We want a radio-controlled bait boat for carp anglers who fish beyond casting range. It carries groundbait and a baited rig out from the bank and drops both through its bottom. One full load is 1.5 kg of damp bait, about 1.6 litres. The fishing line trails back to the rod the whole way, so it has to come free at the drop and stay out of the drive. I'd like 7 km/h, 400 m of radio range and two hours' running at 90 W from a 15 V lithium pack, which is what our customers' chargers take. No autopilot, no echo sounder, but it must be visible at dusk.

It gets reloaded on mud and shingle, so it has to stand level by itself. People carry it one-handed with the bait in, so allow 60 N at the grip. The battery comes out for charging without tools. A 12 mm test finger must not reach anything that spins from the side where you reload. Fully loaded, I want at least 30 mm of side above the water at the lowest point, and a swamped boat must stay afloat. It goes in a bag 650 x 420 x 300 mm inside and should weigh under 5 kg with battery, without bait.

We'll build about 300 a year and I'd like to make each one for under 300 euros, battery included. We have the usual small plastics and metal workshop: lathes, mills, welding, printers, a laser and brake, a router and sheet forming. There are regular suppliers for castings, mouldings, rubber, extrusions, springs, plating and circuit boards.

**Design reasoning**

**What one trip asks of the boat**

The bait weighs 1.5 × 9.81 = 15 N. I budget 3.7 kg for the boat with its battery, but adding up the pieces gives nearer 4.25 kg, so I float and lift the heavier one: (4.25 + 1.5) × 9.81 = 56 N, inside the 60 N asked for by only 6 %, so it must be weighed. Two hours at 90 W is 180 Wh. A four-by-five-cell pack of 15 V and 13.5 Ah holds 202 Wh and weighs about 1 kg, so its place matters nearly as much as the hopper's.

**Hopper behind the screw**

The obvious place for the hopper is amidships, where its load hardly changes the trim. The drive must then sit behind it, and bait and line would fall just ahead of the screw's intake. Twin screws outboard of the hopper would avoid that, but they need a second motor, controller and shaft line, which the cost aim doesn't allow.

I put the outlet at the stern, centred 114 mm from the flange. The single screw stands at 244 mm, the pack at 270 mm and the motor forward of that. The shaft runs forward from the screw and never crosses the outlet. The price is trim, which swings as the bait goes.

Screw, outlet and rudder share a tunnel 54 mm high between two flat keels. The boat stands on those keels. Aft, the chine dips to less than 25 mm above them, so full quarters carry the hopper.

**Two doors that fall by themselves**

The outlet is 92 by 80 mm. A single door would reach more than 80 mm down from a hinge 51 mm above the ground, so it could not open on the bank. Two leaves of 1 mm stainless reach 45.6 mm each. A strip under the starboard leaf laps the slit between them; with it, that leaf hangs 2.4 mm above the keels.

A servo could hold the leaves directly, but 15 N acting 26 mm from the hinges is 0.39 N m, held for the whole trip. The servo gives 0.33 N m continuously. Instead an acetal slide holds the leaves' fore corners and its guide carries the weight. The bait opens the leaves and a hand shuts them past a ramp, port leaf first.

At worst the leaves press on the slide with 0.39 / 0.034 = 11.5 N. With friction of 0.3 above and below that is 7 N, plus about 4 N of spring, on a 20 mm crank arm: 0.22 N m. The servo works through two-to-one leverage and gives 0.66 N m.

**A way out for the line**

The rig goes up through the open outlet, and the starboard leaf shuts with the line in a notch in its aft edge, 31 mm off the centre line. From there the line lies in a groove under the roof, open downward. The rudder's tail swings less than 20 mm off centre, so it misses the line. When the leaf drops, no closed ring is left round the line.

**Screw, shaft and guard**

A 45 mm screw leaves 3.5 mm under the roof and 3.5 mm over the guard's floor. With 40 mm pitch at 7,000 rpm it advances 4.7 m/s without slip, against the 1.9 m/s asked for. The motor gives 0.10 N m running and 0.25 at peak. The 4 mm stainless shaft sees 16 × 250 / (π × 3.14³) = 41 MPa in its thread core at peak, a third of 304's shear yield.

The shaft runs in a water-lubricated bush aft and a stainless ball bearing forward, dry behind a lip seal. Grease fills the brass tube between. The tube floats in a 10 mm hole until the shaft has lined it up, and is then potted, so the formed hull needs no accurate bore.

The guard is laser-cut and bent stainless with 7 mm slots. Five vanes, edge on to the jet, close its aft end with 7.8 mm gaps. Its slotted sides run on forward beside the weed screen and end just under the tunnel's ramp. Shorter sides would leave 16 to 30 mm open between screen and tunnel wall, where a finger could reach the screw. These leave less than 6 mm round the screen.

**Steering round the hopper**

If the full 4.7 m/s struck the whole 47 by 41 mm blade, the force would be ½ × 1000 × 4.7² × 0.00193 = 21 N. At mid-chord, 9.5 mm behind the stock, that is 0.20 N m against 0.33.

The servo sits forward of the hopper under the battery hatch, where it can be reached. A flat aluminium link runs round the hopper's port side and keeps horn and tiller parallel, so the ratio stays one to one at both ends of travel. Stall at full rudder puts 78 N on a bend 60 mm off the line of force: 4,700 N mm / 50 mm³ = 94 MPa, about 120 at the bend's inner edge, against a yield of 193 for 5052-H32. Rudder and latch have a servo each, but of one type, with the same bracket, tiller and stock tube, which saves cost.

**Shells for 300 a year**

Injection tools for shells this size cost tens of thousands. Spread over 300 boats a year, they would eat the cost aim. Laid-up glass fibre needs little tooling but hours of labour. I form hull, deck, hopper and lid from 3 mm sheet ASA and rout the openings. This asks for draft, generous radii and one open side per shell.

Most flat pieces are laser-cut and small awkward ones printed, so none needs a mould. Turned brass and stainless do the precise work.

No screw under the tunnel lets water in: each ends in a blind hole in a 10 mm ABS plate bonded above the roof. The only opening in the hull's transom is a gasketed hatch behind the rudder head. Foam blocks under the deck, 1.9 litres in all, are there for a swamped boat.

**Grip, battery and electrics**

The handle is a 16 by 5 mm aluminium bar. At 60 N mid-span it sees 60 × 280 / 4 / 66.7 = 63 MPa, a third of yield. Upright, it leaves 47 mm over the lid, which lifts off its magnets and slides out sideways. Folded 70 degrees, it clears the hatch, and the pack comes out by its webbing loop once a cinch strap is undone.

Current passes a 25 A fuse and the main switch. The motor has a 20 A fuse of its own, and its controller is limited to 15 A. A board supplies 5 V to receiver and servos and switches seven lamps. Stern and side leads are clipped under the deck, and the marker lamp has a loop that lets its plate be laid aside. The aerial stands upright under the plastic deck, 112 mm to starboard, clear of pack and hopper.

**Building and servicing**

The stern hatch's frame and the line's guide go on the open hull first, then cradle, bearing, shaft and motor. The ABS plate, doors, latch, rudder and guard follow, then servos, hopper, tray and electronics. The open hull is tested for leaks before the deck is bonded on. Afterwards servos come out through the battery hatch, the motor and electronics shelf through a 74 by 152 mm opening, and the rudder head is reached through the stern hatch.

**Check against the brief**

- Bait: met, 15 N and about 1.85 litres for 1.6. Whether damp bait slides out is to be tested.
- Two hours at 90 W: met on paper for a new pack, 202 / 90 = 2.2 h; a cold run is to be tested. Whether the customers' chargers give its 16.8 V is to be asked.
- 7 km/h: not shown; it is about twice the hull speed of so short a boat, so drag and thrust must be worked out, then tested.
- 400 m range: to be tested; the aerial must go higher if it falls short.
- Line coming free and staying out of the drive: to be tested with real rigs, also astern; if the screw catches it going astern, reverse must be locked out.
- Dusk: lamps fitted on bow, stern, sides and top; visibility to be tested.
- Standing level: met on flat ground, balanced near the middle of the keels; on mud and shingle, with the guard only 0.5 mm higher, to be tested.
- 60 N at the grip: met in the bar; the bonded boss and spigot are to be tested, with the hand some 80 mm aft of the grip's middle, where I estimate that the loaded boat balances.
- Battery without tools: met.
- Test finger: met, from the hopper side and at the intake. The widest way to the screw is the 7.8 mm between the vanes. The guard's long sides may cost some speed and gather weed, which is to be tested.
- 30 mm of side: to be tested; I estimate 39 mm at the stern.
- Swamped: to be tested; the estimated reserve is only about 6 %, so foam must be added under the foredeck.
- Bag: met, 581 × 374 × 255 mm.
- Under 5 kg: met, at 3.7 to 4.25 kg.
- 300 euros: not costed; parts and hours must be priced before release. Formed shells, one drive and shared servo parts serve it.

The weak spots follow from the layout. I estimate 4 degrees of trim by the stern with full bait and 2 by the bow when empty. Empty, the roof over the screw is only some 5 mm under water, so the screw may draw air; if it does, a smaller one must sit lower. The hopper is wet, so the lowest bait soaks on the way out; if much is lost, the leaves need a seal.

design.py (build123d, millimetres) builds the pieces and their assembly, and ends with product, the parts list, where each made piece names the folder of its shop programs. Its other words: bodies: what moves as one, the first standing still; joins: how the copies of a body hold; joints: a tree, each at 0 in the pose drawn; after: joints that move first; holds_by: the pair that keeps a setting, or hand, or load; stops: copies that meet at the end of a range; loops: pins that close a linkage; followers: pushed along until they touch; springs: their two ends; cables: drawn only; order: each copy with the way it comes from, and how far; show: about six seconds of the product at work; in_place: wound, tied or threaded where it sits; carries: the load of its use; yearly: how many are made in a year; spec: the ratings, loads, sizes and flows of such a product; drives: what moves each axis; tools: tool points with their payload; balances: it walks, flies, swims or balances; tolerances: datums, sizes and fits that matter, by piece. Part 1 of 3:

FILE: design.py
import functools
import math

from build123d import *

# x runs from the stern flange to the bow, +y is port, and z = 0 is the keel flats.


def tan(degrees):
    return math.tan(math.radians(degrees))


# ---------------------------------------------------------------- deck
DECK_WALL = 2.4  # formed from 3 mm sheet
LIP_Z, FLANGE_Z, KNUCKLE_Z, DECK_Z = 127, 133, 146, 183
JOINT_Z, CEILING_Z = FLANGE_Z - DECK_WALL, DECK_Z - DECK_WALL
# Half outlines as (x, half width), from behind the transom to the stem
LIP = [(-10, 172), (130, 182), (280, 187), (420, 169), (500, 123), (556, 57), (580, 0)]
SIDE_LINES = {
    160: [(-10, 150), (130, 157), (280, 163), (413, 142), (485, 91), (539, 41), (563, 0)],
    175: [(-10, 138), (130, 145), (280, 151), (410, 126), (480, 79), (536, 35), (560, 0)],
    190: [(-10, 122), (130, 131), (280, 138), (408, 113), (478, 72), (534, 32), (557, 0)],
}
LIP_CORNER, LIP_EDGE, LIP_DRAFT, OVERHANG = 16, 5, 5, 11.5
FOOT_INSET = {120: 9.5, FLANGE_Z: OVERHANG, KNUCKLE_Z: 14.5}  # how far the sides stand inside the lip, by height
TRANSOM_X, DECK_RAKE, CABIN_CORNER, CABIN_EDGE = 9, 13, 12, 7
FOREDECK_X, FOREDECK_R, FOREDECK_SWEEP = 431, 290, 32  # the flat top ends here and curves down
STEP_X, STEP_RAKE, CHEEK_EDGE, CHEEK_INSET = 425, 12, 5, {116: 10.3, 187: 19.8}
CHEEK_TOP = [(420, 178), (495, 161), (572, 132)]
HUMP_HALF, HUMP_LEAN, HUMP_CROWN = 9, 36, 8  # the section of fin and boss
FIN_X, FIN_TOP, FIN_R, FIN_DEPTH, FIN_SWEEP, FIN_EDGE = 451, 209, 145, 46, 80, 6
ROOT_R = 6  # the blend of fin and cheeks into the deck
GUSSET_TIP, GUSSET_FOOT, GUSSET_Z = (451, 18, 191), [(442, 12), (427, 54), (481, 60), (490, 12)], 175  # a low facet on each side of the fin's root
BOSS_X, BOSS_TOP, BOSS_R, BOSS_SWEEP, BOSS_EDGE = 156, 206, 30, 115, 4  # a piece of its own, because no drill reaches its face in the deck
BOSS_SCREWS = [(143, -10), (143, 10)]
PIVOT_Z, PIVOT_X, PIVOT_DRAFT = 192.5, (154, 445), 4  # the two faces that carry the handle
NOSE_X, NOSE_RAKE, LAMP_Z, LAMP_Y = 557, 10, 145, 16
MOUTH_X, MOUTH_W, MOUTH_R = (39, 125), 200, 12
SIDE_LAMP_X, SIDE_LAMP_Z, SIDE_LAMP_D, SIDE_LAMP_HOLE = 90, 161, 9, 6.2
STERN_LAMP_Y, SWITCH_Y, STERN_FITTING_Z, LAMP_HOLE, SWITCH_HOLE = 75, 113, 158, 10.2, 23
SWITCH_DEPTH, SWITCH_TAB, SWITCH_PITCH, ROCKER_R, SWITCH_THROW = 17, 8, 7, 9.6, 20  # round snap-in rocker switch
LOOM_PITCH, LOOM_X, LOOM_BASE, LOOM_ROOM = (80, 144), 270, (16, 22, 1.4), (15, 3.4)  # the cable clips under the deck

# ---------------------------------------------------------------- lid and service plate
LID_X, LID_L, LID_W, LID_Z, LID_TOP, LID_CORNER, LID_EDGE, LID_DRAFT = 259, 158, 118, 185, 203, 9, 3.5, 4
LID_WALL, LID_PLAY, COAMING_EDGE = 2.4, 1.2, 5
MAGNET_D, MAGNET_H, MAGNET_PITCH = 12, 3, (121, 28)
COAMING_Z = LID_TOP - LID_WALL - 2 * MAGNET_H
HATCH_L, HATCH_W, HATCH_R, HATCH_TAB = 136, 96, 7, (15, 48)  # a tab at each end carries two magnets
GASKET_OUT, GASKET_WEB, GASKET_T = 1, 4, 3  # all gaskets are soft closed-cell EPDM, squeezed by a third
PLATE_X, PLATE_L, PLATE_W, PLATE_R, PLATE_T, PLATE_PITCH = 385, 88, 186, 7, 2, (74, 172)
SEAL_GAP, SLEEVE_D, SERVICE_L, SERVICE_W, FRAME_L, FRAME_T, INSERT_HOLE = 2, 6, 74, 152, 92, 6, 4  # the shelf and the motor pass the opening
RIB_L, RIB_H, RIB_R, RIB_PITCH = 146, 10, 4, 54  # under the plate
WASHER_T = 0.5  # nylon, under the plate's screws
PLATE_Z = DECK_Z + SEAL_GAP
MARKER_X, MARKER_L, MARKER_W, MARKER_H, MARKER_BASE = 375, 76, 18, 15, 4
MARKER_FLUTES, FLUTE_PITCH, FLUTE_R = 6, 10, 2  # down each long side of the lens
MARKER_PITCH, MARKER_HOLE = 50, 5

# ---------------------------------------------------------------- handle
HANDLE_TOP, HANDLE_W, HANDLE_T, HANDLE_BEND, HANDLE_HOLE, HANDLE_FOLD = 255, 16, 5, 9, 5.4, 70
SPIGOT_D, SPIGOT_OUT, SPIGOT_IN, SPIGOT_HOLE, NYLON_T, WAVE_GAP, NUT_SEAT = 14, 2, 8, 14.25, 1, 0.6, 2.6
BLOCK_PAD, BLOCK_R, BLOCK_BACK, BOLT_DEPTH = [(13, -10), (7, 9)], 4, 10, 11  # half widths and heights of the block in the fin
FOLD_STOP = (12, 21)  # the wedges on which the folded handle's leg lies, from and to this far off the centre line
NUT_POCKET = (8.3, 6.6)  # across flats and deep, for an M5 lock nut
LEG_AT = SPIGOT_OUT + NYLON_T + HANDLE_T
HANDLE_MID = sum(PIVOT_X) / 2
HANDLE_SPAN = PIVOT_X[1] - PIVOT_X[0] - 2 * (SPIGOT_OUT + NYLON_T)

# ---------------------------------------------------------------- hull
HULL_WALL = 2  # formed from 3 mm sheet
CHINE = [(-10, 153, 22), (130, 160, 34), (280, 165, 62), (412, 139, 65), (486, 93, 76), (538, 40, 90), (558, 0, 96)]  # with its height; aft it dips under water, so that full quarters carry the loaded hopper
KEEL = [(-10, 132), (130, 124), (264, 83), (345, 53), (399, 26), (433, 9), (444, 0)]
HULL_RAKE, RIM_INSET, CHINE_R, BILGE_R, STERN_R, RIM_CORNER = 3, 5, 7, 6, 4.5, 12
ROOF_Z, TUNNEL_HALF, TUNNEL_DRAFT, TUNNEL_R = 54, 74, 6, 5
WAIST_X, WAIST_R, RAMP_X, RAMP_R, RAMP_END, RAMP_HALF = 200, 120, 280, 12, 370, 22  # the tunnel narrows, and its roof comes down to the keel
POD_R, POD_DRAFT, POD_EDGE, POD_AT, POD_L, POD_HOLE = 13, 10, 4, 34, 70, 10  # the stern tube floats in this hole until it is potted
STERN_HATCH_Z, STERN_HATCH = 103.5, (84, 32)  # behind the rudder head, its sill at the fully loaded waterline; it also drains and airs the hull
COVER, COVER_T, COVER_PITCH = (112, 44), 2, (98, 30)  # of the stern hatch
BED_Z, BED_T, BED_R, GLUE_GAP = ROOF_Z + HULL_WALL, 10, 4, 0.2
BED_FIELDS = [(24, 59, 20), (59, 169, 98), (169, 188, 58), (188, 226, 108), (226, 300, 88)]  # from x, to x and width
BED_EAR, BED_WINDOW = 12, ((169, -17), (43, 28))  # round each hinge screw; the window's corner and sides
BED_FORK = (226, 56)  # from x and width, between the battery's two bearers
BED_TOP = BED_Z + BED_T
LEAD_IN, END_CHAMFER = 0.3, 0.5
PILOT_D, PILOT_DEPTH, CLEAR_D = 2.3, 7.8, 3.4  # for 2.9 tapping screws and M3
FOAM_X, FOAM_SECTION = (186, 334), [(90, 0), (90, -114), (150, -114), (150, -26), (124, 0)]

# ---------------------------------------------------------------- hopper, flaps and latch
WELL_WALL, WELL_R, NECK_H, NECK_DRAFT, NECK_WALL = 1.7, 12, 12, 3, 1.6  # formed from 3 mm sheet; the neck's outside is routed to fit the bed plate
WELL_TOP, WELL_FLANGE, FLANGE_R = (38, 167, 101), (28, 177, 110), 16  # aft x, fore x, half width
BEAD_W, BEAD_T = 8, 3  # sealant takes up the difference in height between well and deck
WELL_Z = CEILING_Z - BEAD_T
FLAP_X, OUTLET_L, OUTLET_W = 114, 92, 80
FLAP_L, FLAP_T, FLAP_GAP, FLAP_R, CURL_R, CURL_ANGLE = 102, 1, 0.8, 2, 1.65, 280  # two leaves, which hang clear of the ground when open
FLAP_SHIFTS = (1, -1.5)  # the port leaf lies deeper on the latch, so it stays shut while the other clicks in
STRIP_L, STRIP_W, STRIP_T, STRIP_LAP, STRIP_AFT = 96, 12, 0.5, 2, 1  # under the starboard leaf, it closes the slit between the two and ends short of the latch
LINE_Y, LINE_NOTCH, LINE_NOTCH_R, LINE_FLARE = -31, 10, 2.5, 15  # the fishing line leaves the shut hopper here, to starboard of the rudder's swing
FAIRLEAD_X, FAIRLEAD_W, FAIRLEAD_H, FAIRLEAD_R = (20, 60), 16, 13, 8
GROOVE_W, GROOVE_ROOF, GROOVE_EDGE = 8, 2.4, 1.5  # for the line, open downward
HINGE_Y, HINGE_Z, ROD_D, ROD_L, ROD_HOLE = 46, ROOF_Z - 3.2, 3, 123, 3.4
CLIP_GROOVE, CLIP_T, CLIP_SLOT, CLIP_PLAY = 2.3, 0.6, 0.65, 0.3  # DIN 6799
LUG_L, LUG_H, LUG_PLAY, BAR_BACK, BAR_SPINE, FOOT_T, BAR_PITCH, BAR_SCREW_Y = 7.2, 8, 0.3, 20, 5, 3.6, 50, 60
BAR_L = FLAP_L + 2 * (LUG_PLAY + LUG_L)
LUG_HALF, LUG_R, STOP_W, STOP_H, STOP_BACK = 5, 3, 20, 16, (3, 12)
LATCH_X, LATCH_TRAVEL = 168, 8.5  # the guide's front face
GUIDE_L, GUIDE_W, GUIDE_H, GUIDE_FAIRING, GUIDE_R = 55, 31, 14.4, 8, 4
GUIDE_FOOT, GUIDE_PITCH, GUIDE_SCREW = (58, 18), 48, 34  # the feet's span and length; the screws lie this far behind the front face
SILL = (80, 7)  # span and length of the guide's sill, which keeps the screw's jet out of the gap over the leaves
CHANNEL_W, CHANNEL_L, CHANNEL_H, CHANNEL_R = 24.3, 45.5, 12.4, 3
SLIDE_W, SLIDE_NOSE, SLIDE_BACK, SLIDE_H, SLIDE_STEP, SLIDE_STEP_AT = 24, 7, 34, 12, 1.2, 0.5
RAMP_H, RAMP_ANGLE = 10, 30  # under the slide's nose, from upright
POCKET, POCKET_DEPTH, POCKET_R, POCKET_PAST = (3, 18.1), 4.2, 3, 5  # for the arm, from and to this far behind the guide's front face
NOTCH, NOTCH_DEPTH = (9, 25), 4.6  # where the arm passes the guide's wall
PEG_D, PEG_HOLE, PEG_L, PEG_AT, PEG_SLOT = 3, 2.95, 12, (-7, -26), 3.4
SPRING_D, SPRING_WIRE, SPRING_COILS, SPRING_FREE, SPRING_BORE, SPRING_DEPTH, SPRING_Z = 4, 0.4, 14, 29.5, 4.4, 13, 4
SPRING_L = CHANNEL_L - SLIDE_BACK + SPRING_DEPTH
ARM_R, ARM_W, ARM_HUB, ARM_T, ARM_HOLE, CRANK_TURN = 20, 6, 10, 3, 4.1, 23
CRANK_AT = (LATCH_X + 15, ARM_R)

# ---------------------------------------------------------------- steering, shared with the latch's drive
RUDDER_AT, RUDDER_TURN = (34, 0), 35
BLADE_T, BLADE_FORE, BLADE_AFT, BLADE_Z, BLADE_R, STOCK_FOOT = 1.5, 14, 33, (6, 47), 6, 20
STOCK_D, STOCK_TOP, FLAT_DEPTH, FLAT_L = 4, 115.5, 0.4, 6.5  # stocks and shaft have a flat for their set screw
SEAL_RAMP = 15  # the slope on which each flat runs out and the shaft's nose begins, so that they pass their seals unharmed
TUBE_D, TUBE_BORE, TUBE_HOLE, STOCK_TUBE_Z = 8, 5, 8.05, (ROOF_Z, 107.7)
BUSH_D, BUSH_L, BUSH_FLANGE, BUSH_T, BUSH_SEAT, END_PLAY = 5.5, 6, 9.5, 0.75, 6.6, 0.1  # flanged bush and O-ring 4 x 1
UNDER_BUSH = ROOF_Z - BUSH_T - END_PLAY
CRANK_Z = UNDER_BUSH - ARM_T
COLLAR_D, COLLAR_L = 9, 5
TILLER_R, TILLER_HUB, TILLER_TIP, TILLER_T, TILLER_BORE, LINK_HOLE, SET_SCREW = 18, 12, 8, 6, 4.05, 2.1, 3
LINK_D, LINK_BEND, LINK_LEGS = 2, 3, (7.5, 11.5)  # the latch's pushrod
LINK_W, LINK_T, LINK_Y, LINK_KNEE, LINK_R, LINK_PIN_L, LINK_PIN_HOLE = 10, 3, 81, 186, 10, 12, 1.99  # the steering link runs round the well's port side
HORN_HOLES, HORN_T, HORN_TOP = (9, 13.5, TILLER_R), 2, 16.6
SERVO_Z, SERVO_L, SERVO_W, SERVO_OFF, SERVO_PITCH, SERVO_EAR = 98, 40.4, 20, 10.1, (49.5, 10), 2.5  # standard servo case
GROMMET, GROMMET_Z = (1.5, 6, 4), -22  # where the lead leaves the servo
BRACKET_L, BRACKET_FLOOR, BRACKET_WALL, LEAD_SLOT, SERVO_PLAY = 58, 3, (2.4, 16), 4.4, 0.6
BRACKET_FOOT, FOOT_AT, BRACKET_T, BRACKET_SCREW, BRACKET_R = (22, 24), -15, 6, (6, 19), 3  # horns and foot screws lie under the hatch
ARM_Z = SERVO_Z + HORN_TOP
SERVO_X = 214.5
STEERING_AT, RELEASE_AT = (SERVO_X, 30), (SERVO_X, -40)

# ---------------------------------------------------------------- shaft line, measured forward from the propeller
PROP_X, PROP_Z, SHAFT_ANGLE = 244, 28, 5
PROP_D, PROP_PITCH, PROP_HUB, PROP_L = 45, 40, 9, 14
SHAFT_D, SHAFT_AFT, SHAFT_NOSE, THREAD_L, NUT_H = 4, -13.5, 3.2, 26, 3.2  # M4 propeller seat; the nose is smaller than the free lip of the seal
SPACER_D, SPACER_BORE, SPACER_L, SPACER_FLANGE = 5.6, 4.1, 5, (9, 2)  # its neck bears on the bearing's inner ring, its flange on the bush
BEARING_D, BEARING_SEAT, BEARING_W, LIP_SEAL_D, LIP_SEAL_W = 9, 8.99, 4, 8, 2  # bearing 684 in an N7 seat
LIP_SEAL_SEAT = BEARING_W + 0.5 + LIP_SEAL_W  # the seal is pressed to this depth, clear of the turning ring
HOUSING_D, HOUSING_L, HOUSING_BORE, SOCKET_D, SOCKET_L, PORT_AT, STERN_TUBE_L = 14, 22, 7, 8.05, 7, 10.5, 110
PORT_TILT = 30  # the grease port leans to starboard, past the control board
POTTING_L, POTTING_TOP = 20, 9
COUPLING_D, COUPLING_HUB, COUPLING_JAW = 14, 7, 8
MOTOR_D, MOTOR_L, MOTOR_SHAFT, MOTOR_OUT, MOTOR_PITCH = 35, 36, 5, 14, 25  # 3536 outrunner
MOUNT_T, MOUNT_L, MOUNT_W, MOUNT_DROP, MOUNT_BOSS, MOUNT_PITCH, MOUNT_SCREW_AT, MOUNT_FORK = 3, 42, 36, 25, 12, (22, 26), -26, (15, 22)
SPACER_AT = PROP_L / 2 + NUT_H
TUBE_AT = SPACER_AT + SPACER_L + END_PLAY + BUSH_T
HOUSING_AT = TUBE_AT + STERN_TUBE_L - SOCKET_L + HOUSING_L
COUPLING_AT = HOUSING_AT + SPACER_L
SHAFT_L = COUPLING_AT + COUPLING_HUB - SHAFT_AFT
MOTOR_AT = COUPLING_AT + COUPLING_HUB + COUPLING_JAW + MOTOR_OUT
CRADLE_X, CRADLE_HALF, CRADLE_WALL, RAIL_SIZE, RAIL_L = (357, 416), 19, 2, 10, 65
BULKHEAD_Z, SEAT_D, SEAT_L = 58, 14.2, 8  # it seats the bearing housing and keeps fingers from the coupling
GUARD_T, GUARD_X, GUARD_Z, GUARD_HALF, GUARD_WING, GUARD_SCREWS = 1.5, (226, 274), 0.5, 31, 45, ((236, 266), 39)
SCREEN_X, SCREEN_L, SCREEN_W, SCREEN_ANGLE, GUARD_BEND = 282, 48, 50, 22, 1.5
SLOT_W, SLOT_PITCH, SLOT_MARGIN, FLOOR_SLOTS, SIDE_SLOTS = 7, 12, 6, 4, 3
FORE_SIDE_X, FORE_SIDE_GAP, FORE_SIDE_R, FORE_SLOTS = 326, 4, 3, (24, 40)  # the guard's sides run on to here beside the screen, clear of bends and ramp; their slots' lengths, from the upper down
VANES, VANE_W, VANE_T, VANE_R, VANE_SLIT = 5, 5, 1, 1, (3, 1.2)  # the guard's aft bars, edge on to the jet, with gaps under 8; depth and width of their slits
VANE_PITCH = (ROOF_Z - GUARD_Z - GUARD_T + VANE_T) / (VANES + 1)
VANE_Z = [ROOF_Z + VANE_T / 2 - (k + 1) * VANE_PITCH for k in range(VANES)]

# ---------------------------------------------------------------- battery and electronics
BATTERY_X, BATTERY, BATTERY_R, SOCKET_AT = 270.5, (77, 76, 96), 9.5, (-21, 24, 6)  # twenty 18650 cells, crosswise, straight under the hatch
TRAY_WALL, TRAY_L, TRAY_W, TRAY_H, TRAY_R, TRAY_EDGE, TRAY_DRAFT = 1.7, 81, 79, 45, 4, 1.5, 3
STRAP_W, STRAP_T, STRAP_FOOT, STRAP_RISE, STRAP_GRIP, STRAP_R = 20, 1.2, 30, 22, 40, 10  # the loop by which the pack is lifted
TIE_R, TIE_TAIL, TIE_RING = 1.5, 45, (8, 26, 3.6)  # the cinch strap that holds the pack in its tray, of the same webbing size
TIE_SLOT, TIE_SLOT_Y, TIE_SLOT_R = 22, 33, 3  # the strap passes both walls of the tray at its floor
PAD, PAD_PITCH = (14, 66, 1.5), 40  # the strap draws the pack down on two foam pads
XT60_HALF, XH_PITCH = 3.6, 2.5  # the pins of XT60 and JST XH plugs
TRAY_Z = BED_TOP + TRAY_WALL
BATTERY_Z = TRAY_Z + STRAP_T
SHELF_L, SHELF_W, SHELF_T, SHELF_R, GREASE_AT, GREASE_HOLE = 72, 148, 3, 7, (371.5, -16), 9
SHELF_TOP = BED_TOP + SHELF_T
BOARD_AT, BOARD_L, BOARD_W, BOARD_T, BOARD_R, BOARD_PITCH, BOARD_HOLE = (PLATE_X, 28), 64, 90, 1.6, 3, (55, 81), 3.2
STANDOFF_M, STANDOFF_L, STANDOFF_AF, STANDOFF_DEPTH = 3, 10, 5.5, 5
BOARD_Z = SHELF_TOP + STANDOFF_L
# Where the plugs stand on the board
PLUGS = {"battery": (-23, 27), "switch": (-25.5, -6), "controller": (-21, -29), "receiver": (21.25, -20), "throttle": (25, -10),
         "rudder": (25, 0), "release": (25, 10), "lamps": (-1.5, 38.5), "marker": (19.5, 38.5)}
CONTROLLER_AT, CONTROLLER = (PLATE_X, -58.5), (56, 30, 14)
RECEIVER_AT, RECEIVER, COAX_AT = (395, -31), (36, 24, 13), (-13, -7)
AERIAL_AT, AERIAL_D, AERIAL_L = (352, -112), 3, 34  # upright under the deck, outboard of battery and hopper and away from the power leads
HOLDER_D, HOLDER_L, HOLDER_FOOT, HOLDER_BORE = 7, 14, (18, 1.6), 3.3


def grid(pitch, x=0, y=0):
    return [(x + i * pitch[0] / 2, y + j * pitch[1] / 2) for i in (-1, 1) for j in (-1, 1)]


def raked(x, z, angle, way):
    """A plane across the boat through x, z that faces forward (way 1) or aft (-1), and up by angle."""
    return Plane((x, 0, z), x_dir=(0, way, 0), z_dir=(way, 0, tan(angle)))


UP = Vector(0, 0, 1)
BASE = (Align.CENTER, Align.CENTER, Align.MIN)
HANG = (Align.CENTER, Align.CENTER, Align.MAX)
NOSE = raked(NOSE_X, LAMP_Z, NOSE_RAKE, 1)
TRANSOM = raked(TRANSOM_X + (STERN_FITTING_Z - FLANGE_Z) * tan(DECK_RAKE), STERN_FITTING_Z, DECK_RAKE, -1)
HULL_TRANSOM = raked(OVERHANG, JOINT_Z, -HULL_RAKE, -1)
SHAFT = raked(PROP_X, PROP_Z, SHAFT_ANGLE, 1)
LAMP_SEATS = [NOSE * Pos(y, 0) for y in (-LAMP_Y, LAMP_Y)] + [TRANSOM * Pos(y, 0) for y in (-STERN_LAMP_Y, STERN_LAMP_Y)]
SWITCH_SEAT = TRANSOM * Pos(-SWITCH_Y, 0)
PIVOTS = [Location((PIVOT_X[0], 0, PIVOT_Z), (0, 90, 90)), Location((PIVOT_X[1], 0, PIVOT_Z), (0, -90, -90))]  # z toward the handle, y up
STERN_SEAT = HULL_TRANSOM * Pos(0, STERN_HATCH_Z - JOINT_Z)
COVER_SCREWS = [STERN_SEAT * Pos(x, y, FRAME_T) for x, y in grid(COVER_PITCH)]  # on the frame's outer face
MOUNT_SCREWS = [SHAFT * Pos(y, -MOUNT_DROP, s) * Rot(-90, 0, 0) for s, y in grid(MOUNT_PITCH, MOTOR_AT + MOUNT_SCREW_AT)]
HINGES = [Pos(FLAP_X + shift, side * HINGE_Y, HINGE_Z) * Rot(0, 0, turn) for shift, side, turn in zip(FLAP_SHIFTS, (1, -1), (0, 180))]
BAR_SCREWS = [(FLAP_X + shift + k * BAR_PITCH / 2, side * BAR_SCREW_Y) for shift, side in zip(FLAP_SHIFTS, (1, -1)) for k in (-1, 1)]
GUIDE_SCREWS = [(LATCH_X + GUIDE_SCREW, k * GUIDE_PITCH / 2) for k in (-1, 1)]
WING_SCREWS = [(x, k * GUARD_SCREWS[1]) for x in GUARD_SCREWS[0] for k in (-1, 1)]
UNDER_SCREWS = BAR_SCREWS + GUIDE_SCREWS + WING_SCREWS
STOCKS = [RUDDER_AT, CRANK_AT]
SERVOS = [Pos(*at, SERVO_Z) * Rot(0, 0, -90) for at in (STEERING_AT, RELEASE_AT)]
BRACKETS = [servo * Pos(SERVO_OFF, 0) for servo in SERVOS]
BRACKET_SCREWS = [tuple((place * Pos(FOOT_AT + k * BRACKET_SCREW[0], -BRACKET_SCREW[1])).position)[:2] for place in BRACKETS for k in (-1, 1)]
# The steering horn and the rudder's tiller point to port; the release horn points aft in mid stroke, and the crank's tiller forward
HORNS = [Pos(*at, SERVO_Z) * Rot(0, 0, way) for at, way in ((STEERING_AT, 90), (RELEASE_AT, 180 + CRANK_TURN))]
TILLERS = [Pos(*at, ARM_Z) * Rot(0, 0, way) for at, way in zip(STOCKS, (90, 0))]
HORN_PINS = [(horn * Pos(r, 0, HORN_TOP)).position for horn, r in zip(HORNS, (TILLER_R, HORN_HOLES[0]))]
TILLER_PINS = [(tiller * Pos(TILLER_R, 0)).position for tiller in TILLERS]
LINK_PINS = [(pin.X, pin.Y) for pin in (HORN_PINS[0], TILLER_PINS[0])]
LINK_SPAN = round((TILLER_PINS[1] - HORN_PINS[1]).length, 1)
RAIL_Y = CRADLE_HALF + CRADLE_WALL + RAIL_SIZE / 2
SHELF_SCREWS = grid((RAIL_L - RAIL_SIZE, 2 * RAIL_Y), CRADLE_X[0] + RAIL_L / 2)
PLATE_SCREWS = grid(PLATE_PITCH, PLATE_X)
STEPS = [math.dist(a, b) for a, b in zip(LIP, LIP[1:])]
KNOTS = [sum((STEPS + STEPS[::-1])[:k]) for k in range(2 * len(LIP) - 1)]


# ================================================================ the formed shells
# Each body takes a wall: 0 gives the outside, the sheet's thickness gives the room inside, which is the forming tool.
def side_line(points):
    """A fair line round the boat, through the port points and their mirror images."""
    return Edge.make_spline([*points, *(Vector(p.X, -p.Y, p.Z) for p in points[-2::-1])], parameters=KNOTS)


def headings(points):
    line = side_line(points)
    return [line.tangent_at(p) for p in points]


def ring(plan, z, inset=0):
    points = [Vector(x, y, z) for x, y in plan]
    return [p + t.cross(UP) * inset for p, t in zip(points, headings(points))]


def outline(points):
    line = side_line(points)
    return Wire([line, Edge.make_line(line @ 1, line @ 0)])


def ring_loft(rings, wall, ruled=True):
    """The solid through the rings, from the lowest up, with every side moved in by wall."""
    wires = []
    for k, points in enumerate(rings):
        moved = []
        for i, (p, t) in enumerate(zip(points, headings(points))):
            below = (p - rings[k - 1][i]).cross(t).normalized() if k else -UP
            above = (rings[k + 1][i] - p).cross(t).normalized() if k + 1 < len(rings) else UP
            moved.append(p - (below + above) * (wall / (1 + below.dot(above))))
        wires.append(outline(moved))
    return Solid.make_loft(wires, ruled=ruled)


def on_plane(shape, plane):
    """The edges that lie in a plane."""
    return [e for e in shape.edges() if all(abs(plane.to_local_coords(e @ t).Z) < 0.01 for t in (0, 0.5, 1))]


def uprights(edges):
    return [e for e in edges if e.bounding_box().size.Z > 3]


def creases(shape, floor):
    """The sharp edges whose middles lie above floor."""
    found = []
    for edge in shape.edges():
        faces = [f for f in shape.faces() if edge in f.edges()]
        middle = edge @ 0.5
        if middle.Z > floor and len(faces) == 2 and faces[0].normal_at(middle).get_angle(faces[1].normal_at(middle)) > 10:
            found.append(edge)
    return found


def flange_body(wall):
    back = raked(0, LIP_Z, LIP_DRAFT, -1).offset(-wall)
    with BuildPart() as flange:
        add(ring_loft([ring(LIP, z, (z - LIP_Z) * tan(LIP_DRAFT)) for z in (LIP_Z - 14, FLANGE_Z)], wall))
        split(bisect_by=back, keep=Keep.BOTTOM)
        fillet(uprights(on_plane(flange.part, back)), LIP_CORNER - wall)
        fillet(flange.edges().group_by(Axis.Z)[-1], LIP_EDGE - wall)
    return flange.part


@functools.cache
def cabin_body(wall):
    rings = [ring(LIP, z, inset) for z, inset in FOOT_INSET.items()]
    with BuildPart() as cabin:
        add(ring_loft(rings + [ring(plan, z) for z, plan in SIDE_LINES.items()], wall, ruled=False))
        split(bisect_by=TRANSOM.offset(-wall), keep=Keep.BOTTOM)
        with BuildSketch(Plane.XZ):
            with BuildLine():
                bow = JernArc((FOREDECK_X, DECK_Z - wall), (1, 0), FOREDECK_R - wall, -FOREDECK_SWEEP)
                Polyline(bow @ 1, ((bow @ 1).X, LIP_Z - 2), (0, LIP_Z - 2), (0, DECK_Z - wall), bow @ 0)
            make_face()
        extrude(amount=200, both=True, mode=Mode.INTERSECT)
        fillet(uprights(on_plane(cabin.part, TRANSOM.offset(-wall))), CABIN_CORNER - wall)
        fillet(creases(cabin.part, FLANGE_Z), CABIN_EDGE - wall)
    return cabin.part


def cheek_body(wall):
    """The two wedges that stand out of the bow's shoulders."""
    top = Edge.make_three_point_arc(*[(x, 0, z) for x, z in CHEEK_TOP])
    with BuildPart() as cheek:
        add(ring_loft([ring(LIP, z, inset) for z, inset in CHEEK_INSET.items()], wall))
        split(bisect_by=raked(STEP_X, DECK_Z, STEP_RAKE, -1).offset(-wall), keep=Keep.BOTTOM)
        with BuildSketch(Plane.XZ):
            with Locations(Location((top.arc_center.X, top.arc_center.Z, 0), -90)):
                Circle(top.radius - wall)
        extrude(amount=200, both=True, mode=Mode.INTERSECT)
        fillet(creases(cheek.part, LIP_Z - 5), CHEEK_EDGE - wall)
    return cheek.part


def hump_body(wall, x, top, radius, depth, sweep, edge, face_x, floor):
    """A ridge that falls away on an arc from a face that carries the handle: the fin or the boss."""
    way = 1 if face_x > HANDLE_MID else -1
    axis = Axis((x, 0, top - radius), (0, way, 0))
    face = raked(face_x, PIVOT_Z, PIVOT_DRAFT, -way).offset(-wall)
    half = HUMP_HALF - wall * tan(45 - HUMP_LEAN / 2)
    foot = half + (depth - wall) * tan(HUMP_LEAN)
    with BuildPart() as hump:
        with BuildSketch(Plane.YZ.offset(x), mode=Mode.PRIVATE) as section:
            Polygon((-foot, top - depth), (foot, top - depth), (half, top - wall), (-half, top - wall), align=None)
            fillet(section.vertices().group_by(Axis.Y)[-1], HUMP_CROWN - wall)
        revolve(section.sketch.face().rotate(axis, -20), axis, sweep)
        split(bisect_by=face, keep=Keep.BOTTOM)
        split(bisect_by=Plane.XY.offset(floor))
        fillet([e for e in on_plane(hump.part, face) if (e @ 0.5).Z > DECK_Z + 3], edge - wall)
    return hump.part


def gusset_body(wall):
    """Two flat pyramids, of which only the tips stand out of the deck."""
    tip, foot = Vector(GUSSET_TIP), [Vector(x, y, GUSSET_Z) for x, y in GUSSET_FOOT]
    with BuildPart() as gusset:
        with BuildSketch(Plane.XY.offset(GUSSET_Z)):
            Polygon(*GUSSET_FOOT[::-1], align=None)
        extrude(amount=tip.Z - GUSSET_Z)
        for a, b in zip(foot, foot[1:]):
            split(bisect_by=Plane(tip, z_dir=(b - tip).cross(a - tip)).offset(-wall), keep=Keep.BOTTOM)
        mirror(about=Plane.XZ)
    return gusset.part


def drafted(length, width, corner, z0, z1, draft, edge):
    """A block with leaning sides and a rounded top edge; its sizes hold at z = 0."""
    grow = -z0 * tan(draft)
    with BuildPart() as block:
        with BuildSketch(Plane.XY.offset(z0)):
            RectangleRounded(length + 2 * grow, width + 2 * grow, corner + grow)
        extrude(amount=z1 - z0, taper=draft)
        fillet(block.edges().group_by(Axis.Z)[-1], edge)
    return block.part


def coaming_body(wall):
    less = LID_WALL + LID_PLAY + wall
    return Pos(LID_X, 0, LID_Z) * drafted(LID_L - 2 * less, LID_W - 2 * less, LID_CORNER - wall, -8, COAMING_Z - LID_Z - wall, LID_DRAFT, COAMING_EDGE - wall)


@functools.cache
def deck_body(wall):
    with BuildPart() as deck:
        add(cabin_body(wall))
        for body in (hump_body(wall, FIN_X, FIN_TOP, FIN_R, FIN_DEPTH, FIN_SWEEP, FIN_EDGE, PIVOT_X[1], FLANGE_Z + 2), cheek_body(wall)):
            add(body)
            fillet([e for e in deck.edges(Select.NEW) if (e @ 0.5).Z > FLANGE_Z + 3], ROOT_R + wall)
        add(gusset_body(wall))
        split(bisect_by=NOSE.offset(-wall), keep=Keep.BOTTOM)
        add(coaming_body(wall))
        add(flange_body(wall))
    return deck.part


@functools.cache
def side_lamp_seats():
    """Where the side lamps stand on the deck's quarters, with z pointing out."""
    point, normal = max(cabin_body(0).find_intersection_points(Axis((SIDE_LAMP_X, 0, SIDE_LAMP_Z), (0, 1, 0))), key=lambda hit: hit[0].Y)
    return [Plane((point.X, k * point.Y, point.Z), z_dir=(normal.X, k * normal.Y, normal.Z)).location for k in (-1, 1)]


def deck_openings():
    with BuildSketch() as openings:
        with Locations((LID_X, 0)):
            Rectangle(HATCH_L, HATCH_W)
            with GridLocations(HATCH_L - HATCH_TAB[0], 0, 2, 1):
                Rectangle(*HATCH_TAB, mode=Mode.SUBTRACT)
        fillet(openings.vertices(), HATCH_R)
        with Locations((sum(MOUTH_X) / 2, 0)):
            RectangleRounded(MOUTH_X[1] - MOUTH_X[0], MOUTH_W, MOUTH_R)
        with Locations((PLATE_X, 0)):
            RectangleRounded(SERVICE_L, SERVICE_W, PLATE_R)
    return openings.sketch


def deck_holes():
    """The holes that don't stand upright, as (place on the outside, diameter)."""
    return [*((seat, LAMP_HOLE) for seat in LAMP_SEATS), (SWITCH_SEAT, SWITCH_HOLE),
            *((seat, SIDE_LAMP_HOLE) for seat in side_lamp_seats()), (PIVOTS[1], SPIGOT_HOLE)]


def make_deck():
    with BuildPart() as deck:
        add(deck_body(0))
        split(bisect_by=Plane.XY.offset(LIP_Z))
        add(deck_body(DECK_WALL), mode=Mode.SUBTRACT)
        with BuildSketch(Plane.XY.offset(CEILING_Z - 1)):
            add(deck_openings())
            with Locations(*PLATE_SCREWS, *BOSS_SCREWS):
                Circle(CLEAR_D / 2)
        extrude(amount=20, mode=Mode.SUBTRACT)
        for seat, d in deck_holes():
            with Locations(seat * Pos(0, 0, -DECK_WALL / 2)):
                Cylinder(d / 2, DECK_WALL + 5, mode=Mode.SUBTRACT)
    return deck.part


def tunnel_body(wall):
    """The channel under the stern; the wall makes it larger."""
    roof, slope = ROOF_Z + wall, ROOF_Z / (RAMP_END - RAMP_X)
    knee = RAMP_X + wall * math.tan(math.atan(slope) / 2)
    half, waist, far = TUNNEL_HALF + (ROOF_Z + 12) * tan(TUNNEL_DRAFT), WAIST_X, RAMP_END + 22
    tip = half - (far - waist) * (TUNNEL_HALF - RAMP_HALF) / (RAMP_END - WAIST_X)
    with BuildPart() as tunnel:
        with BuildSketch(Plane.XY.offset(-12)) as plan:
            Polygon((-20, -half), (waist, -half), (far, -tip), (far, tip), (waist, half), (-20, half), align=None)
            fillet([v for v in plan.vertices() if abs(v.X - waist) < 1], WAIST_R)
            if wall:
                offset(amount=wall, kind=Kind.INTERSECTION)
        extrude(amount=ROOF_Z + 25, taper=TUNNEL_DRAFT)
        with BuildSketch(Plane.XZ) as side:
            Polygon((0, -11), (knee + (roof + 11) / slope, -11), (knee, roof), (0, roof), align=None)
            fillet(side.vertices().group_by(Axis.Y)[-1].sort_by(Axis.X)[-1], RAMP_R + wall)
        extrude(amount=200, both=True, mode=Mode.INTERSECT)
        fillet([e for e in creases(tunnel.part, -5) if (e @ 0.5).X > 1], TUNNEL_R + wall)
    return tunnel.part


def pod_body(wall):
    """The fairing that carries the stern tube."""
    face = SHAFT.offset(POD_AT + wall)
    with BuildPart() as pod:
        with BuildSketch(face):
            with BuildLine():
                arc = CenterArc((0, 0), POD_R - wall, 180 + POD_DRAFT, 180 - 2 * POD_DRAFT)
                Polyline(arc @ 1, arc @ 1 + (arc % 1) * 40, arc @ 0 - (arc % 0) * 40, arc @ 0)
            make_face()
        extrude(amount=POD_L)
        fillet([e for e in on_plane(pod.part, face) if (e @ 0.5).Z < ROOF_Z], POD_EDGE - wall)
    return pod.part


@functools.cache
def hull_body(wall):
    back = HULL_TRANSOM.offset(-wall)
    with BuildPart() as hull:
        add(ring_loft([ring(KEEL, 0), [Vector(*p) for p in CHINE], ring(LIP, JOINT_Z + 8, OVERHANG - 1.5)], wall))
        fillet(min((e for e in hull.edges() if e.length > 600), key=lambda e: e.center().Z), BILGE_R - wall)
        fillet([e for e in creases(hull.part, 20) if e.length > 600 and (e @ 0.5).Z < LIP_Z], CHINE_R - wall)
        split(bisect_by=back, keep=Keep.BOTTOM)
        add(tunnel_body(wall), mode=Mode.SUBTRACT)
        fillet([e for e in creases(hull.part, -1) if (e @ 0.5).Z < 3 and e not in on_plane(hull.part, back)], BILGE_R - wall)
        fillet([e for e in on_plane(hull.part, back) if (e @ 0.5).Z < LIP_Z], STERN_R - wall)
        add(pod_body(wall))
    return hull.part


def hull_rim():
    with BuildSketch() as rim:
        add(Face(outline(ring(LIP, 0, RIM_INSET))))
        split(bisect_by=Plane.YZ.offset(RIM_INSET))
        fillet(rim.vertices().group_by(Axis.X)[0], RIM_CORNER)
    return rim.sketch


def outlet(grow=0.0):
    with BuildSketch() as opening:
        with Locations((FLAP_X, 0)):
            RectangleRounded(OUTLET_L + 2 * grow, OUTLET_W + 2 * grow, WELL_R + grow)
    return opening.sketch


def stern_opening():
    with BuildSketch(Plane.YZ.offset(OVERHANG)) as opening:
        with Locations((0, STERN_HATCH_Z)):
            RectangleRounded(*STERN_HATCH, PLATE_R)
    return opening.sketch


def make_hull():
    with BuildPart() as hull:
        add(hull_body(0))
        split(bisect_by=Plane.XY.offset(JOINT_Z), keep=Keep.BOTTOM)
        with BuildSketch(Plane.XY.offset(JOINT_Z - HULL_WALL)):
            add(hull_rim())
        extrude(amount=HULL_WALL, dir=UP)
        add(hull_body(HULL_WALL), mode=Mode.SUBTRACT)
        with BuildSketch(Plane.XY.offset(ROOF_Z - 1)):
            add(outlet())
            with Locations(*STOCKS):
                Circle(TUBE_HOLE / 2)
            with Locations(*UNDER_SCREWS):
                Circle(CLEAR_D / 2)
        extrude(amount=HULL_WALL + 2, mode=Mode.SUBTRACT)
        with Locations(SHAFT.offset(POD_AT - 1)):
            Cylinder(POD_HOLE / 2, HULL_WALL + 2, align=BASE, mode=Mode.SUBTRACT)
        extrude(stern_opening(), amount=3 * HULL_WALL, mode=Mode.SUBTRACT)
    return hull.part


def well_body(wall):
    """The hopper's funnel, whose sides run down to the outlet's edge through a short neck; the wall makes it larger."""
    outward, knee = (-1, 1, 1), BED_Z + NECK_H
    foot = (FLAP_X - OUTLET_L / 2, FLAP_X + OUTLET_L / 2, OUTLET_W / 2)
    neck = [v + k * NECK_H * tan(NECK_DRAFT) for v, k in zip(foot, outward)]
    flare, lean = [k * tan(NECK_DRAFT) for k in outward], [(b - a) / (WELL_Z - knee) for a, b in zip(neck, WELL_TOP)]
    with BuildPart() as well:
        for z, slopes in ((BED_Z - 4, flare), (knee, lean), (WELL_Z + 2, lean)):
            aft, fore, half = (v + s * (z - knee) + k * wall * math.hypot(1, s) for v, s, k in zip(neck, slopes, outward))
            with BuildSketch(Plane.XY.offset(z)):
                with Locations(((aft + fore) / 2, 0)):
                    RectangleRounded(fore - aft, 2 * half, WELL_R + wall)
        loft(ruled=True)
    return well.part


def well_rim(inset=0.0):
    aft, fore, half = WELL_FLANGE
    with BuildSketch() as rim:
        with Locations(((aft + fore) / 2, 0)):
            RectangleRounded(fore - aft - 2 * inset, 2 * (half - inset), FLANGE_R - inset)
    return rim.sketch


def make_hopper_well():
    """Its neck is bonded into the bed plate while the hull is open, and the joint is tested before the deck goes on."""
    with BuildPart() as well:
        add(well_body(WELL_WALL))
        split(bisect_by=Plane.XY.offset(WELL_Z), keep=Keep.BOTTOM)
        split(bisect_by=Plane.XY.offset(BED_Z + GLUE_GAP))
        with BuildSketch(Plane.XY.offset(WELL_Z)):
            add(well_rim())
        extrude(amount=-WELL_WALL)
        add(well_body(0), mode=Mode.SUBTRACT)
        with BuildSketch(Plane.XY.offset(BED_Z)):
            add(outlet(3 * WELL_WALL))
            add(outlet(NECK_WALL), mode=Mode.SUBTRACT)
        extrude(amount=BED_T + END_CHAMFER, mode=Mode.SUBTRACT)
    return well.part


def lid_body(wall):
    return drafted(LID_L - 2 * wall, LID_W - 2 * wall, LID_CORNER - wall, -4, LID_TOP - LID_Z - wall, LID_DRAFT, LID_EDGE - wall)


def make_lid():
    with BuildPart() as lid:
        add(lid_body(0))
        split(bisect_by=Plane.XY)
        add(lid_body(LID_WALL), mode=Mode.SUBTRACT)
    return lid.part


def tray_body(wall):
    """The battery tray upside down, its rim on z = 0; the wall makes it larger."""
    grow = wall + TRAY_H * tan(TRAY_DRAFT)
    return drafted(TRAY_L + 2 * grow, TRAY_W + 2 * grow, TRAY_R + grow, -4, TRAY_H + wall, TRAY_DRAFT, TRAY_EDGE + wall)


def tie_slots():
    with BuildSketch() as slots:
        with Locations((0, TIE_SLOT_Y)):
            RectangleRounded(TIE_SLOT, TIE_SLOT, TIE_SLOT_R, align=(Align.CENTER, Align.MIN))
        mirror(about=Plane.XZ)
    return slots.sketch


def make_battery_tray():
    with BuildPart() as tray:
        add(tray_body(TRAY_WALL))
        split(bisect_by=Plane.XY)
        add(tray_body(0), mode=Mode.SUBTRACT)
        with BuildSketch(Plane.XY.offset(TRAY_H - STRAP_T)):
            add(tie_slots())
        extrude(amount=STRAP_T + TRAY_WALL, mode=Mode.SUBTRACT)
    return tray.part


# ================================================================ plates and gaskets
def make_bed_plate():
    """Bonded on the tunnel, all round the outlet. Its blind holes take the screws from below, so that none of them lets water in."""
    with BuildPart() as bed:
        with BuildSketch() as plan:
            for aft, fore, width in BED_FIELDS:
                with Locations(((aft + fore) / 2, 0)):
                    Rectangle(fore - aft, width)
            for x, y in BAR_SCREWS:
                with Locations((x, y / 2)):
                    Rectangle(BED_EAR, abs(y) + BED_EAR)
            with Locations(BED_WINDOW[0]):
                Rectangle(*BED_WINDOW[1], align=Align.MIN, mode=Mode.SUBTRACT)
            with Locations((BED_FORK[0], 0)):
                Rectangle(BED_FIELDS[-1][1], BED_FORK[1], align=(Align.MIN, Align.CENTER), mode=Mode.SUBTRACT)
            fillet(plan.vertices(), BED_R)
            add(outlet(NECK_WALL + GLUE_GAP), mode=Mode.SUBTRACT)
            with Locations(*STOCKS):
                Circle(TUBE_HOLE / 2, mode=Mode.SUBTRACT)
            with Locations(*BRACKET_SCREWS):
                Circle(PILOT_D / 2, mode=Mode.SUBTRACT)
        extrude(amount=BED_T)
        with Locations(*UNDER_SCREWS):
            Cylinder(PILOT_D / 2, PILOT_DEPTH, align=BASE, mode=Mode.SUBTRACT)
    return bed.part


def make_shelf():
    with BuildPart() as shelf:
        with BuildSketch():
            with Locations((PLATE_X, 0)):
                RectangleRounded(SHELF_L, SHELF_W, SHELF_R)
            with Locations(GREASE_AT):
                Circle(GREASE_HOLE / 2, mode=Mode.SUBTRACT)  # over the grease port
            with Locations(*SHELF_SCREWS, *grid(BOARD_PITCH, *BOARD_AT)):
                Circle(CLEAR_D / 2, mode=Mode.SUBTRACT)
        extrude(amount=SHELF_T)
    return shelf.part


def hatch_frame(outside, opening, pitch):
    with BuildPart() as frame:
        with BuildSketch():
            RectangleRounded(*outside, PLATE_R)
            RectangleRounded(*opening, PLATE_R, mode=Mode.SUBTRACT)
            with Locations(*grid(pitch)):
                Circle(INSERT_HOLE / 2, mode=Mode.SUBTRACT)  # for M3 heat-set inserts
        extrude(amount=FRAME_T)
    return frame.part


def make_service_frame():
    return hatch_frame((FRAME_L, PLATE_W), (SERVICE_L, SERVICE_W), PLATE_PITCH)


def make_stern_frame():
    """Bonded on the outside of the transom, which closes the holes of its inserts."""
    return hatch_frame(COVER, STERN_HATCH, COVER_PITCH)


def hatch_gasket(length, width, pitch):
    """Narrow, so that four screws can squeeze it, and with an eye round each screw's sleeve."""
    with BuildPart() as gasket:
        with BuildSketch(mode=Mode.PRIVATE) as window:
            Rectangle(length - 2 * GASKET_WEB, width - 2 * GASKET_WEB)
            with Locations(*grid(pitch)):
                Circle(PLATE_R, mode=Mode.SUBTRACT)
            fillet(window.vertices(), GASKET_WEB / 2)
        with BuildSketch():
            RectangleRounded(length, width, PLATE_R)
            add(window.sketch, mode=Mode.SUBTRACT)
            with Locations(*grid(pitch)):
                Circle(SLEEVE_D / 2, mode=Mode.SUBTRACT)
        extrude(amount=GASKET_T)
    return gasket.part


def make_service_gasket():
    return hatch_gasket(PLATE_L, PLATE_W, PLATE_PITCH)


def make_stern_gasket():
    return hatch_gasket(*COVER, COVER_PITCH)


def make_stern_cover():
    with BuildPart() as cover:
        with BuildSketch():
            RectangleRounded(*COVER, PLATE_R)
            with Locations(*grid(COVER_PITCH)):
                Circle(CLEAR_D / 2, mode=Mode.SUBTRACT)
        extrude(amount=COVER_T)
    return cover.part


def make_plate_rib():
    """Bonded on edge under the service plate, so that the plate presses on its gasket between the screws."""
    with BuildPart() as rib:
        with BuildSketch(Plane.YZ) as side:
            Rectangle(RIB_L, RIB_H, align=(Align.CENTER, Align.MAX))
            fillet(side.vertices().group_by(Axis.Y)[0], RIB_R)
        extrude(amount=FRAME_T / 2, both=True)
    return rib.part


def make_service_plate():
    with BuildPart() as plate:
        with BuildSketch():
            RectangleRounded(PLATE_L, PLATE_W, PLATE_R)
            with Locations(*grid(PLATE_PITCH), *[(MARKER_X - PLATE_X, k * MARKER_PITCH / 2) for k in (-1, 1)]):
                Circle(CLEAR_D / 2, mode=Mode.SUBTRACT)
            with Locations((MARKER_X - PLATE_X, 0)):
                Circle(MARKER_HOLE / 2, mode=Mode.SUBTRACT)
        extrude(amount=PLATE_T)
    return plate.part


def make_lid_gasket():
    with BuildPart() as gasket:
        with BuildSketch():
            for out, mode in ((GASKET_OUT, Mode.ADD), (GASKET_OUT - GASKET_WEB, Mode.SUBTRACT)):
                RectangleRounded(LID_L + 2 * out, LID_W + 2 * out, LID_CORNER + out, mode=mode)
        extrude(amount=GASKET_T)
    return gasket.part


def make_buoyancy_block():
    with BuildPart() as block:
        with BuildSketch(Plane.YZ):
            Polygon(*FOAM_SECTION, align=None)
        extrude(amount=(FOAM_X[1] - FOAM_X[0]) / 2, both=True)
    return block.part


def make_battery_pad():
    with BuildPart() as pad:
        Box(*PAD, align=BASE)
    return pad.part


# ================================================================ bent sheet
def strip(corners, thickness, radius):
    """The section of a sheet whose middle runs through the corners, bent to an inner radius."""
    with BuildSketch() as section:
        with BuildLine():
            FilletPolyline(*corners, radius=radius + thickness / 2)
        trace(line_width=thickness)
    return section.sketch

def make_handle():
    """Its origin lies on the pivot axis, midway between the legs."""
    x, top = (HANDLE_SPAN - HANDLE_T) / 2, HANDLE_TOP - PIVOT_Z
    with BuildPart() as handle:
        with BuildSketch(Plane.XZ):
            add(strip([(-x, -HANDLE_W), (-x, top - HANDLE_T / 2), (x, top - HANDLE_T / 2), (x, -HANDLE_W)], HANDLE_T, HANDLE_BEND))
        extrude(amount=HANDLE_W / 2, both=True)
        with BuildSketch(Plane.YZ):
            with Locations((0, top)):
                SlotCenterToCenter(2 * top, HANDLE_W, rotation=90)
            Circle(HANDLE_HOLE / 2, mode=Mode.SUBTRACT)
        extrude(amount=HANDLE_SPAN, both=True, mode=Mode.INTERSECT)
    return handle.part


def fore_side():
    """The part of the guard's side that stands beside the weed screen and follows the tunnel's ramp; y is up."""
    aft, foot, top = GUARD_X[1], GUARD_Z + FORE_SIDE_GAP, ROOF_Z - FORE_SIDE_GAP
    drop = (FORE_SIDE_X - RAMP_X) * ROOF_Z / (RAMP_END - RAMP_X)
    with BuildSketch() as plate:
        Polygon((aft, foot), (FORE_SIDE_X, foot), (FORE_SIDE_X, top - drop), (RAMP_X, top), (aft, top), align=None)
        fillet(plate.vertices().group_by(Axis.X)[-1], FORE_SIDE_R)
        for k, reach in enumerate(FORE_SLOTS):
            with Locations((aft + SLOT_MARGIN + reach / 2, (GUARD_Z + ROOF_Z) / 2 - k * SLOT_PITCH)):
                SlotOverall(reach, SLOT_W, mode=Mode.SUBTRACT)
    return plate.sketch


def make_propeller_guard():
    """A slotted cage round the propeller, with a weed screen that rises to the tunnel's ramp between the cage's long sides, and slits for the vanes that close its aft end."""
    low, high, side = GUARD_Z + GUARD_T / 2, ROOF_Z - GUARD_T / 2, GUARD_HALF - GUARD_T / 2
    middle, length = sum(GUARD_X) / 2, GUARD_X[1] - GUARD_X[0]
    screen = Plane((SCREEN_X, 0, low), x_dir=(1, 0, tan(SCREEN_ANGLE)), z_dir=(-tan(SCREEN_ANGLE), 0, 1))
    tip = screen.from_local_coords((SCREEN_L, 0, 0))
    with BuildPart() as guard:
        with BuildSketch(Plane.YZ.offset(middle)):
            add(strip([(-GUARD_WING, high), (-side, high), (-side, low), (side, low), (side, high), (GUARD_WING, high)], GUARD_T, GUARD_BEND))
        extrude(amount=length / 2, both=True)
        with BuildSketch(Plane.XZ):
            add(strip([(GUARD_X[1], low), (SCREEN_X, low), (tip.X, tip.Z)], GUARD_T, GUARD_BEND))
        extrude(amount=SCREEN_W / 2, both=True)
        for k in (-1, 1):
            with BuildSketch(Plane.XZ.offset(k * side)):
                add(fore_side())
            extrude(amount=GUARD_T / 2, both=True)
        with BuildSketch(Plane.XY.offset(low)):
            with Locations((middle, 0)), GridLocations(0, SLOT_PITCH, 1, FLOOR_SLOTS):
                SlotOverall(length - 2 * SLOT_MARGIN, SLOT_W)
        with BuildSketch(screen):
            with Locations((SCREEN_L / 2, 0)), GridLocations(0, SLOT_PITCH, 1, FLOOR_SLOTS):
                SlotOverall(SCREEN_L - 2 * SLOT_MARGIN, SLOT_W)
        with BuildSketch(Plane.XY.offset(high)):
            with Locations(*WING_SCREWS):
                Circle(CLEAR_D / 2)
        extrude(amount=GUARD_T, both=True, mode=Mode.SUBTRACT)
        with BuildSketch(Plane.XZ):
            with Locations((middle, (low + high) / 2)), GridLocations(0, SLOT_PITCH, 1, SIDE_SLOTS):
                SlotOverall(length - 2 * SLOT_MARGIN, SLOT_W)
            with Locations(*[(GUARD_X[0], z) for z in VANE_Z]):
                Rectangle(*VANE_SLIT, align=(Align.MIN, Align.CENTER))
        extrude(amount=GUARD_WING, both=True, mode=Mode.SUBTRACT)
    return guard.part


def make_guard_vane():
    """Its fore edge lies on x = 0, at the bottom of a slit in each side of the guard, where it is welded."""
    with BuildPart() as vane:
        with BuildSketch() as plan:
            Rectangle(VANE_W, 2 * GUARD_HALF, align=(Align.MAX, Align.CENTER))
            fillet(plan.vertices().group_by(Axis.X)[0], VANE_R)
        extrude(amount=VANE_T / 2, both=True)
    return vane.part


def make_flap():
    """Its origin lies on the hinge axis."""
    reach, r = HINGE_Y - FLAP_GAP / 2, CURL_R + FLAP_T / 2
    with BuildPart() as flap:
        with BuildSketch(Plane.YZ):
            with BuildLine():
                Line((-reach, r), (0, r))
                CenterArc((0, 0), r, 90, -CURL_ANGLE)
            trace(line_width=FLAP_T)
        extrude(amount=FLAP_L / 2, both=True)
        fillet(flap.edges().filter_by(Axis.Z).group_by(Axis.Y)[0], FLAP_R)
    return flap.part


def make_line_flap():
    """The starboard leaf; +x is aft. The line lies in the flared notch while the leaf is shut, and slips out of it when the leaf falls."""
    with BuildPart() as flap:
        add(make_flap())
        with BuildSketch(Plane.XY.offset(CURL_R)):
            with BuildLine():
                root = CenterArc((FLAP_L / 2 - LINE_NOTCH + LINE_NOTCH_R, -HINGE_Y - LINE_Y), LINE_NOTCH_R, 90 + LINE_FLARE, 180 - 2 * LINE_FLARE)
                Polyline(root @ 1, root @ 1 + (root % 1) * LINE_NOTCH, root @ 0 - (root % 0) * LINE_NOTCH, root @ 0)
            make_face()
        extrude(amount=FLAP_T, dir=UP, mode=Mode.SUBTRACT)
        fillet([e for e in flap.edges(Select.LAST).filter_by(Axis.Z) if e.center().X > FLAP_L / 2 - 0.1], FLAP_R)
    return flap.part


def make_flap_strip():
    """Spot welded under the starboard leaf; the port leaf's edge lies on it."""
    with BuildPart() as lap:
        with BuildSketch():
            RectangleRounded(STRIP_L, STRIP_W, FLAP_R)
        extrude(amount=STRIP_T)
    return lap.part


def make_latch_arm():
    """Its origin lies on the crank's axis, and the crank is welded into its hub from below. Its round tip draws the slide back."""
    with BuildPart() as arm:
        with BuildSketch() as plan:
            Circle(ARM_HUB / 2)
            with Locations((0, -ARM_R / 2)):
                SlotCenterToCenter(ARM_R, ARM_W, rotation=90)
            fillet([v for v in plan.vertices() if -ARM_HUB / 2 < v.Y < 0], ARM_W / 2)
            Circle(ARM_HOLE / 2, mode=Mode.SUBTRACT)
        extrude(amount=ARM_T)
    return arm.part


def make_steering_link():
    """It lies on the servo's horn and on the rudder's tiller, which it keeps parallel."""
    horn, tiller = LINK_PINS
    with BuildPart() as link:
        with BuildSketch():
            add(strip([horn, (LINK_KNEE, LINK_Y), (tiller[0], LINK_Y), tiller], LINK_W, LINK_R))
            with Locations(*LINK_PINS):
                Circle(LINK_W / 2)
                Circle(LINK_PIN_HOLE / 2, mode=Mode.SUBTRACT)  # reamed for the pressed pins
        extrude(amount=LINK_T)
    return link.part


def make_rudder_blade():
    """Its origin lies on the stock's axis; the stock is welded into the notch."""
    with BuildPart() as blade:
        with BuildSketch(Plane.XZ) as side:
            with Locations((-BLADE_AFT, BLADE_Z[0])):
                Rectangle(BLADE_AFT + BLADE_FORE, BLADE_Z[1] - BLADE_Z[0], align=Align.MIN)
            fillet(side.vertices(), BLADE_R)
            with Locations((0, STOCK_FOOT)):
                Rectangle(STOCK_D + 0.1, BLADE_Z[1], align=(Align.CENTER, Align.MIN), mode=Mode.SUBTRACT)
        extrude(amount=BLADE_T / 2, both=True)
    return blade.part


def make_motor_mount():
    """Its origin is the middle of the motor's face; z runs forward along the shaft and y is up. Its forked foot lifts past the bearing housing."""
    fore, base = -MOUNT_T / 2, MOUNT_T / 2 - MOUNT_DROP
    with BuildPart() as mount:
        with BuildSketch(Plane.YZ):
            add(strip([(MOUNT_W, fore), (base, fore), (base, -MOUNT_L)], MOUNT_T, MOUNT_T))
        extrude(amount=MOUNT_W / 2, both=True)
        with BuildSketch():  # the motor's plate
            Rectangle(2 * MOUNT_W, MOUNT_W + 2, align=(Align.CENTER, Align.MIN))
            Circle(MOUNT_W / 2, mode=Mode.SUBTRACT)
            Circle(MOUNT_BOSS / 2)
            with Locations(*[(k * MOTOR_PITCH / 2, 0) for k in (-1, 1)]):
                Circle(CLEAR_D / 2)
        extrude(amount=-MOUNT_T, mode=Mode.SUBTRACT)
        with BuildSketch(Plane.XZ.offset(MOUNT_DROP)):  # the foot
            with Locations((0, -MOUNT_L)):
                RectangleRounded(MOUNT_FORK[0], 2 * MOUNT_FORK[1], MOUNT_T)
            with Locations(*[(x, s) for s, x in grid(MOUNT_PITCH, MOUNT_SCREW_AT)]):
                Circle(CLEAR_D / 2)
        extrude(amount=-MOUNT_T, mode=Mode.SUBTRACT)
    return mount.part


def make_tiller():
    with BuildPart() as tiller:
        with BuildSketch():
            with BuildLine():
                lean = math.degrees(math.asin((TILLER_HUB - TILLER_TIP) / 2 / TILLER_R))
                hub = CenterArc((0, 0), TILLER_HUB / 2, 90 - lean, 180 + 2 * lean)
                tip = CenterArc((TILLER_R, 0), TILLER_TIP / 2, lean - 90, 180 - 2 * lean)
                Line(hub @ 1, tip @ 0)
                Line(tip @ 1, hub @ 0)
            make_face()
            Circle(TILLER_BORE / 2, mode=Mode.SUBTRACT)
            with Locations((TILLER_R, 0)):
                Circle(LINK_HOLE / 2, mode=Mode.SUBTRACT)
        extrude(amount=-TILLER_T)
        with Locations(Location((0, 0, -TILLER_T / 2), (-90, 0, 0))):
            Cylinder(SET_SCREW / 2, TILLER_HUB, align=BASE, mode=Mode.SUBTRACT)  # tapped for the set screw
        with Locations(Location((0, 0, -TILLER_T), (180, 0, 0))):
            CounterSinkHole(TILLER_BORE / 2, TILLER_BORE / 2 + LEAD_IN, counter_sink_angle=90)
    return tiller.part


# ================================================================ printed and milled pieces
def make_handle_spigot():
    """It traps the handle's fore lock nut and stands in the fin's face, which is z = 0."""
    with BuildPart() as spigot:
        with Locations((0, 0, SPIGOT_OUT)):
            Cylinder(SPIGOT_D / 2, SPIGOT_OUT + SPIGOT_IN, align=HANG)
        chamfer(spigot.edges().filter_by(GeomType.CIRCLE), END_CHAMFER)
        with BuildSketch(Plane.XY.offset(SPIGOT_OUT - NUT_SEAT)):
            RegularPolygon(NUT_POCKET[0] / 2, 6, major_radius=False)
        extrude(amount=-SPIGOT_IN, mode=Mode.SUBTRACT)
        Hole(HANDLE_HOLE / 2)
    return spigot.part


def make_handle_block():
    """Bonded over the spigot behind the fin's face, which is z = 0. Its socket is blind, so that no water follows the bolt into the hull."""
    seat = Plane((0, 0, -DECK_WALL - 0.15), z_dir=(0, tan(PIVOT_DRAFT), 1))
    with BuildPart() as block:
        with BuildSketch(Plane.XY.offset(-BLOCK_BACK)) as pad:
            Polygon(*BLOCK_PAD, *[(-y, z) for y, z in BLOCK_PAD[::-1]], align=None)
            fillet(pad.vertices(), BLOCK_R)
        extrude(amount=BLOCK_BACK)
        split(bisect_by=seat, keep=Keep.BOTTOM)
        Cylinder(SPIGOT_HOLE / 2, SPIGOT_IN + GLUE_GAP, align=HANG, mode=Mode.SUBTRACT)
    return block.part
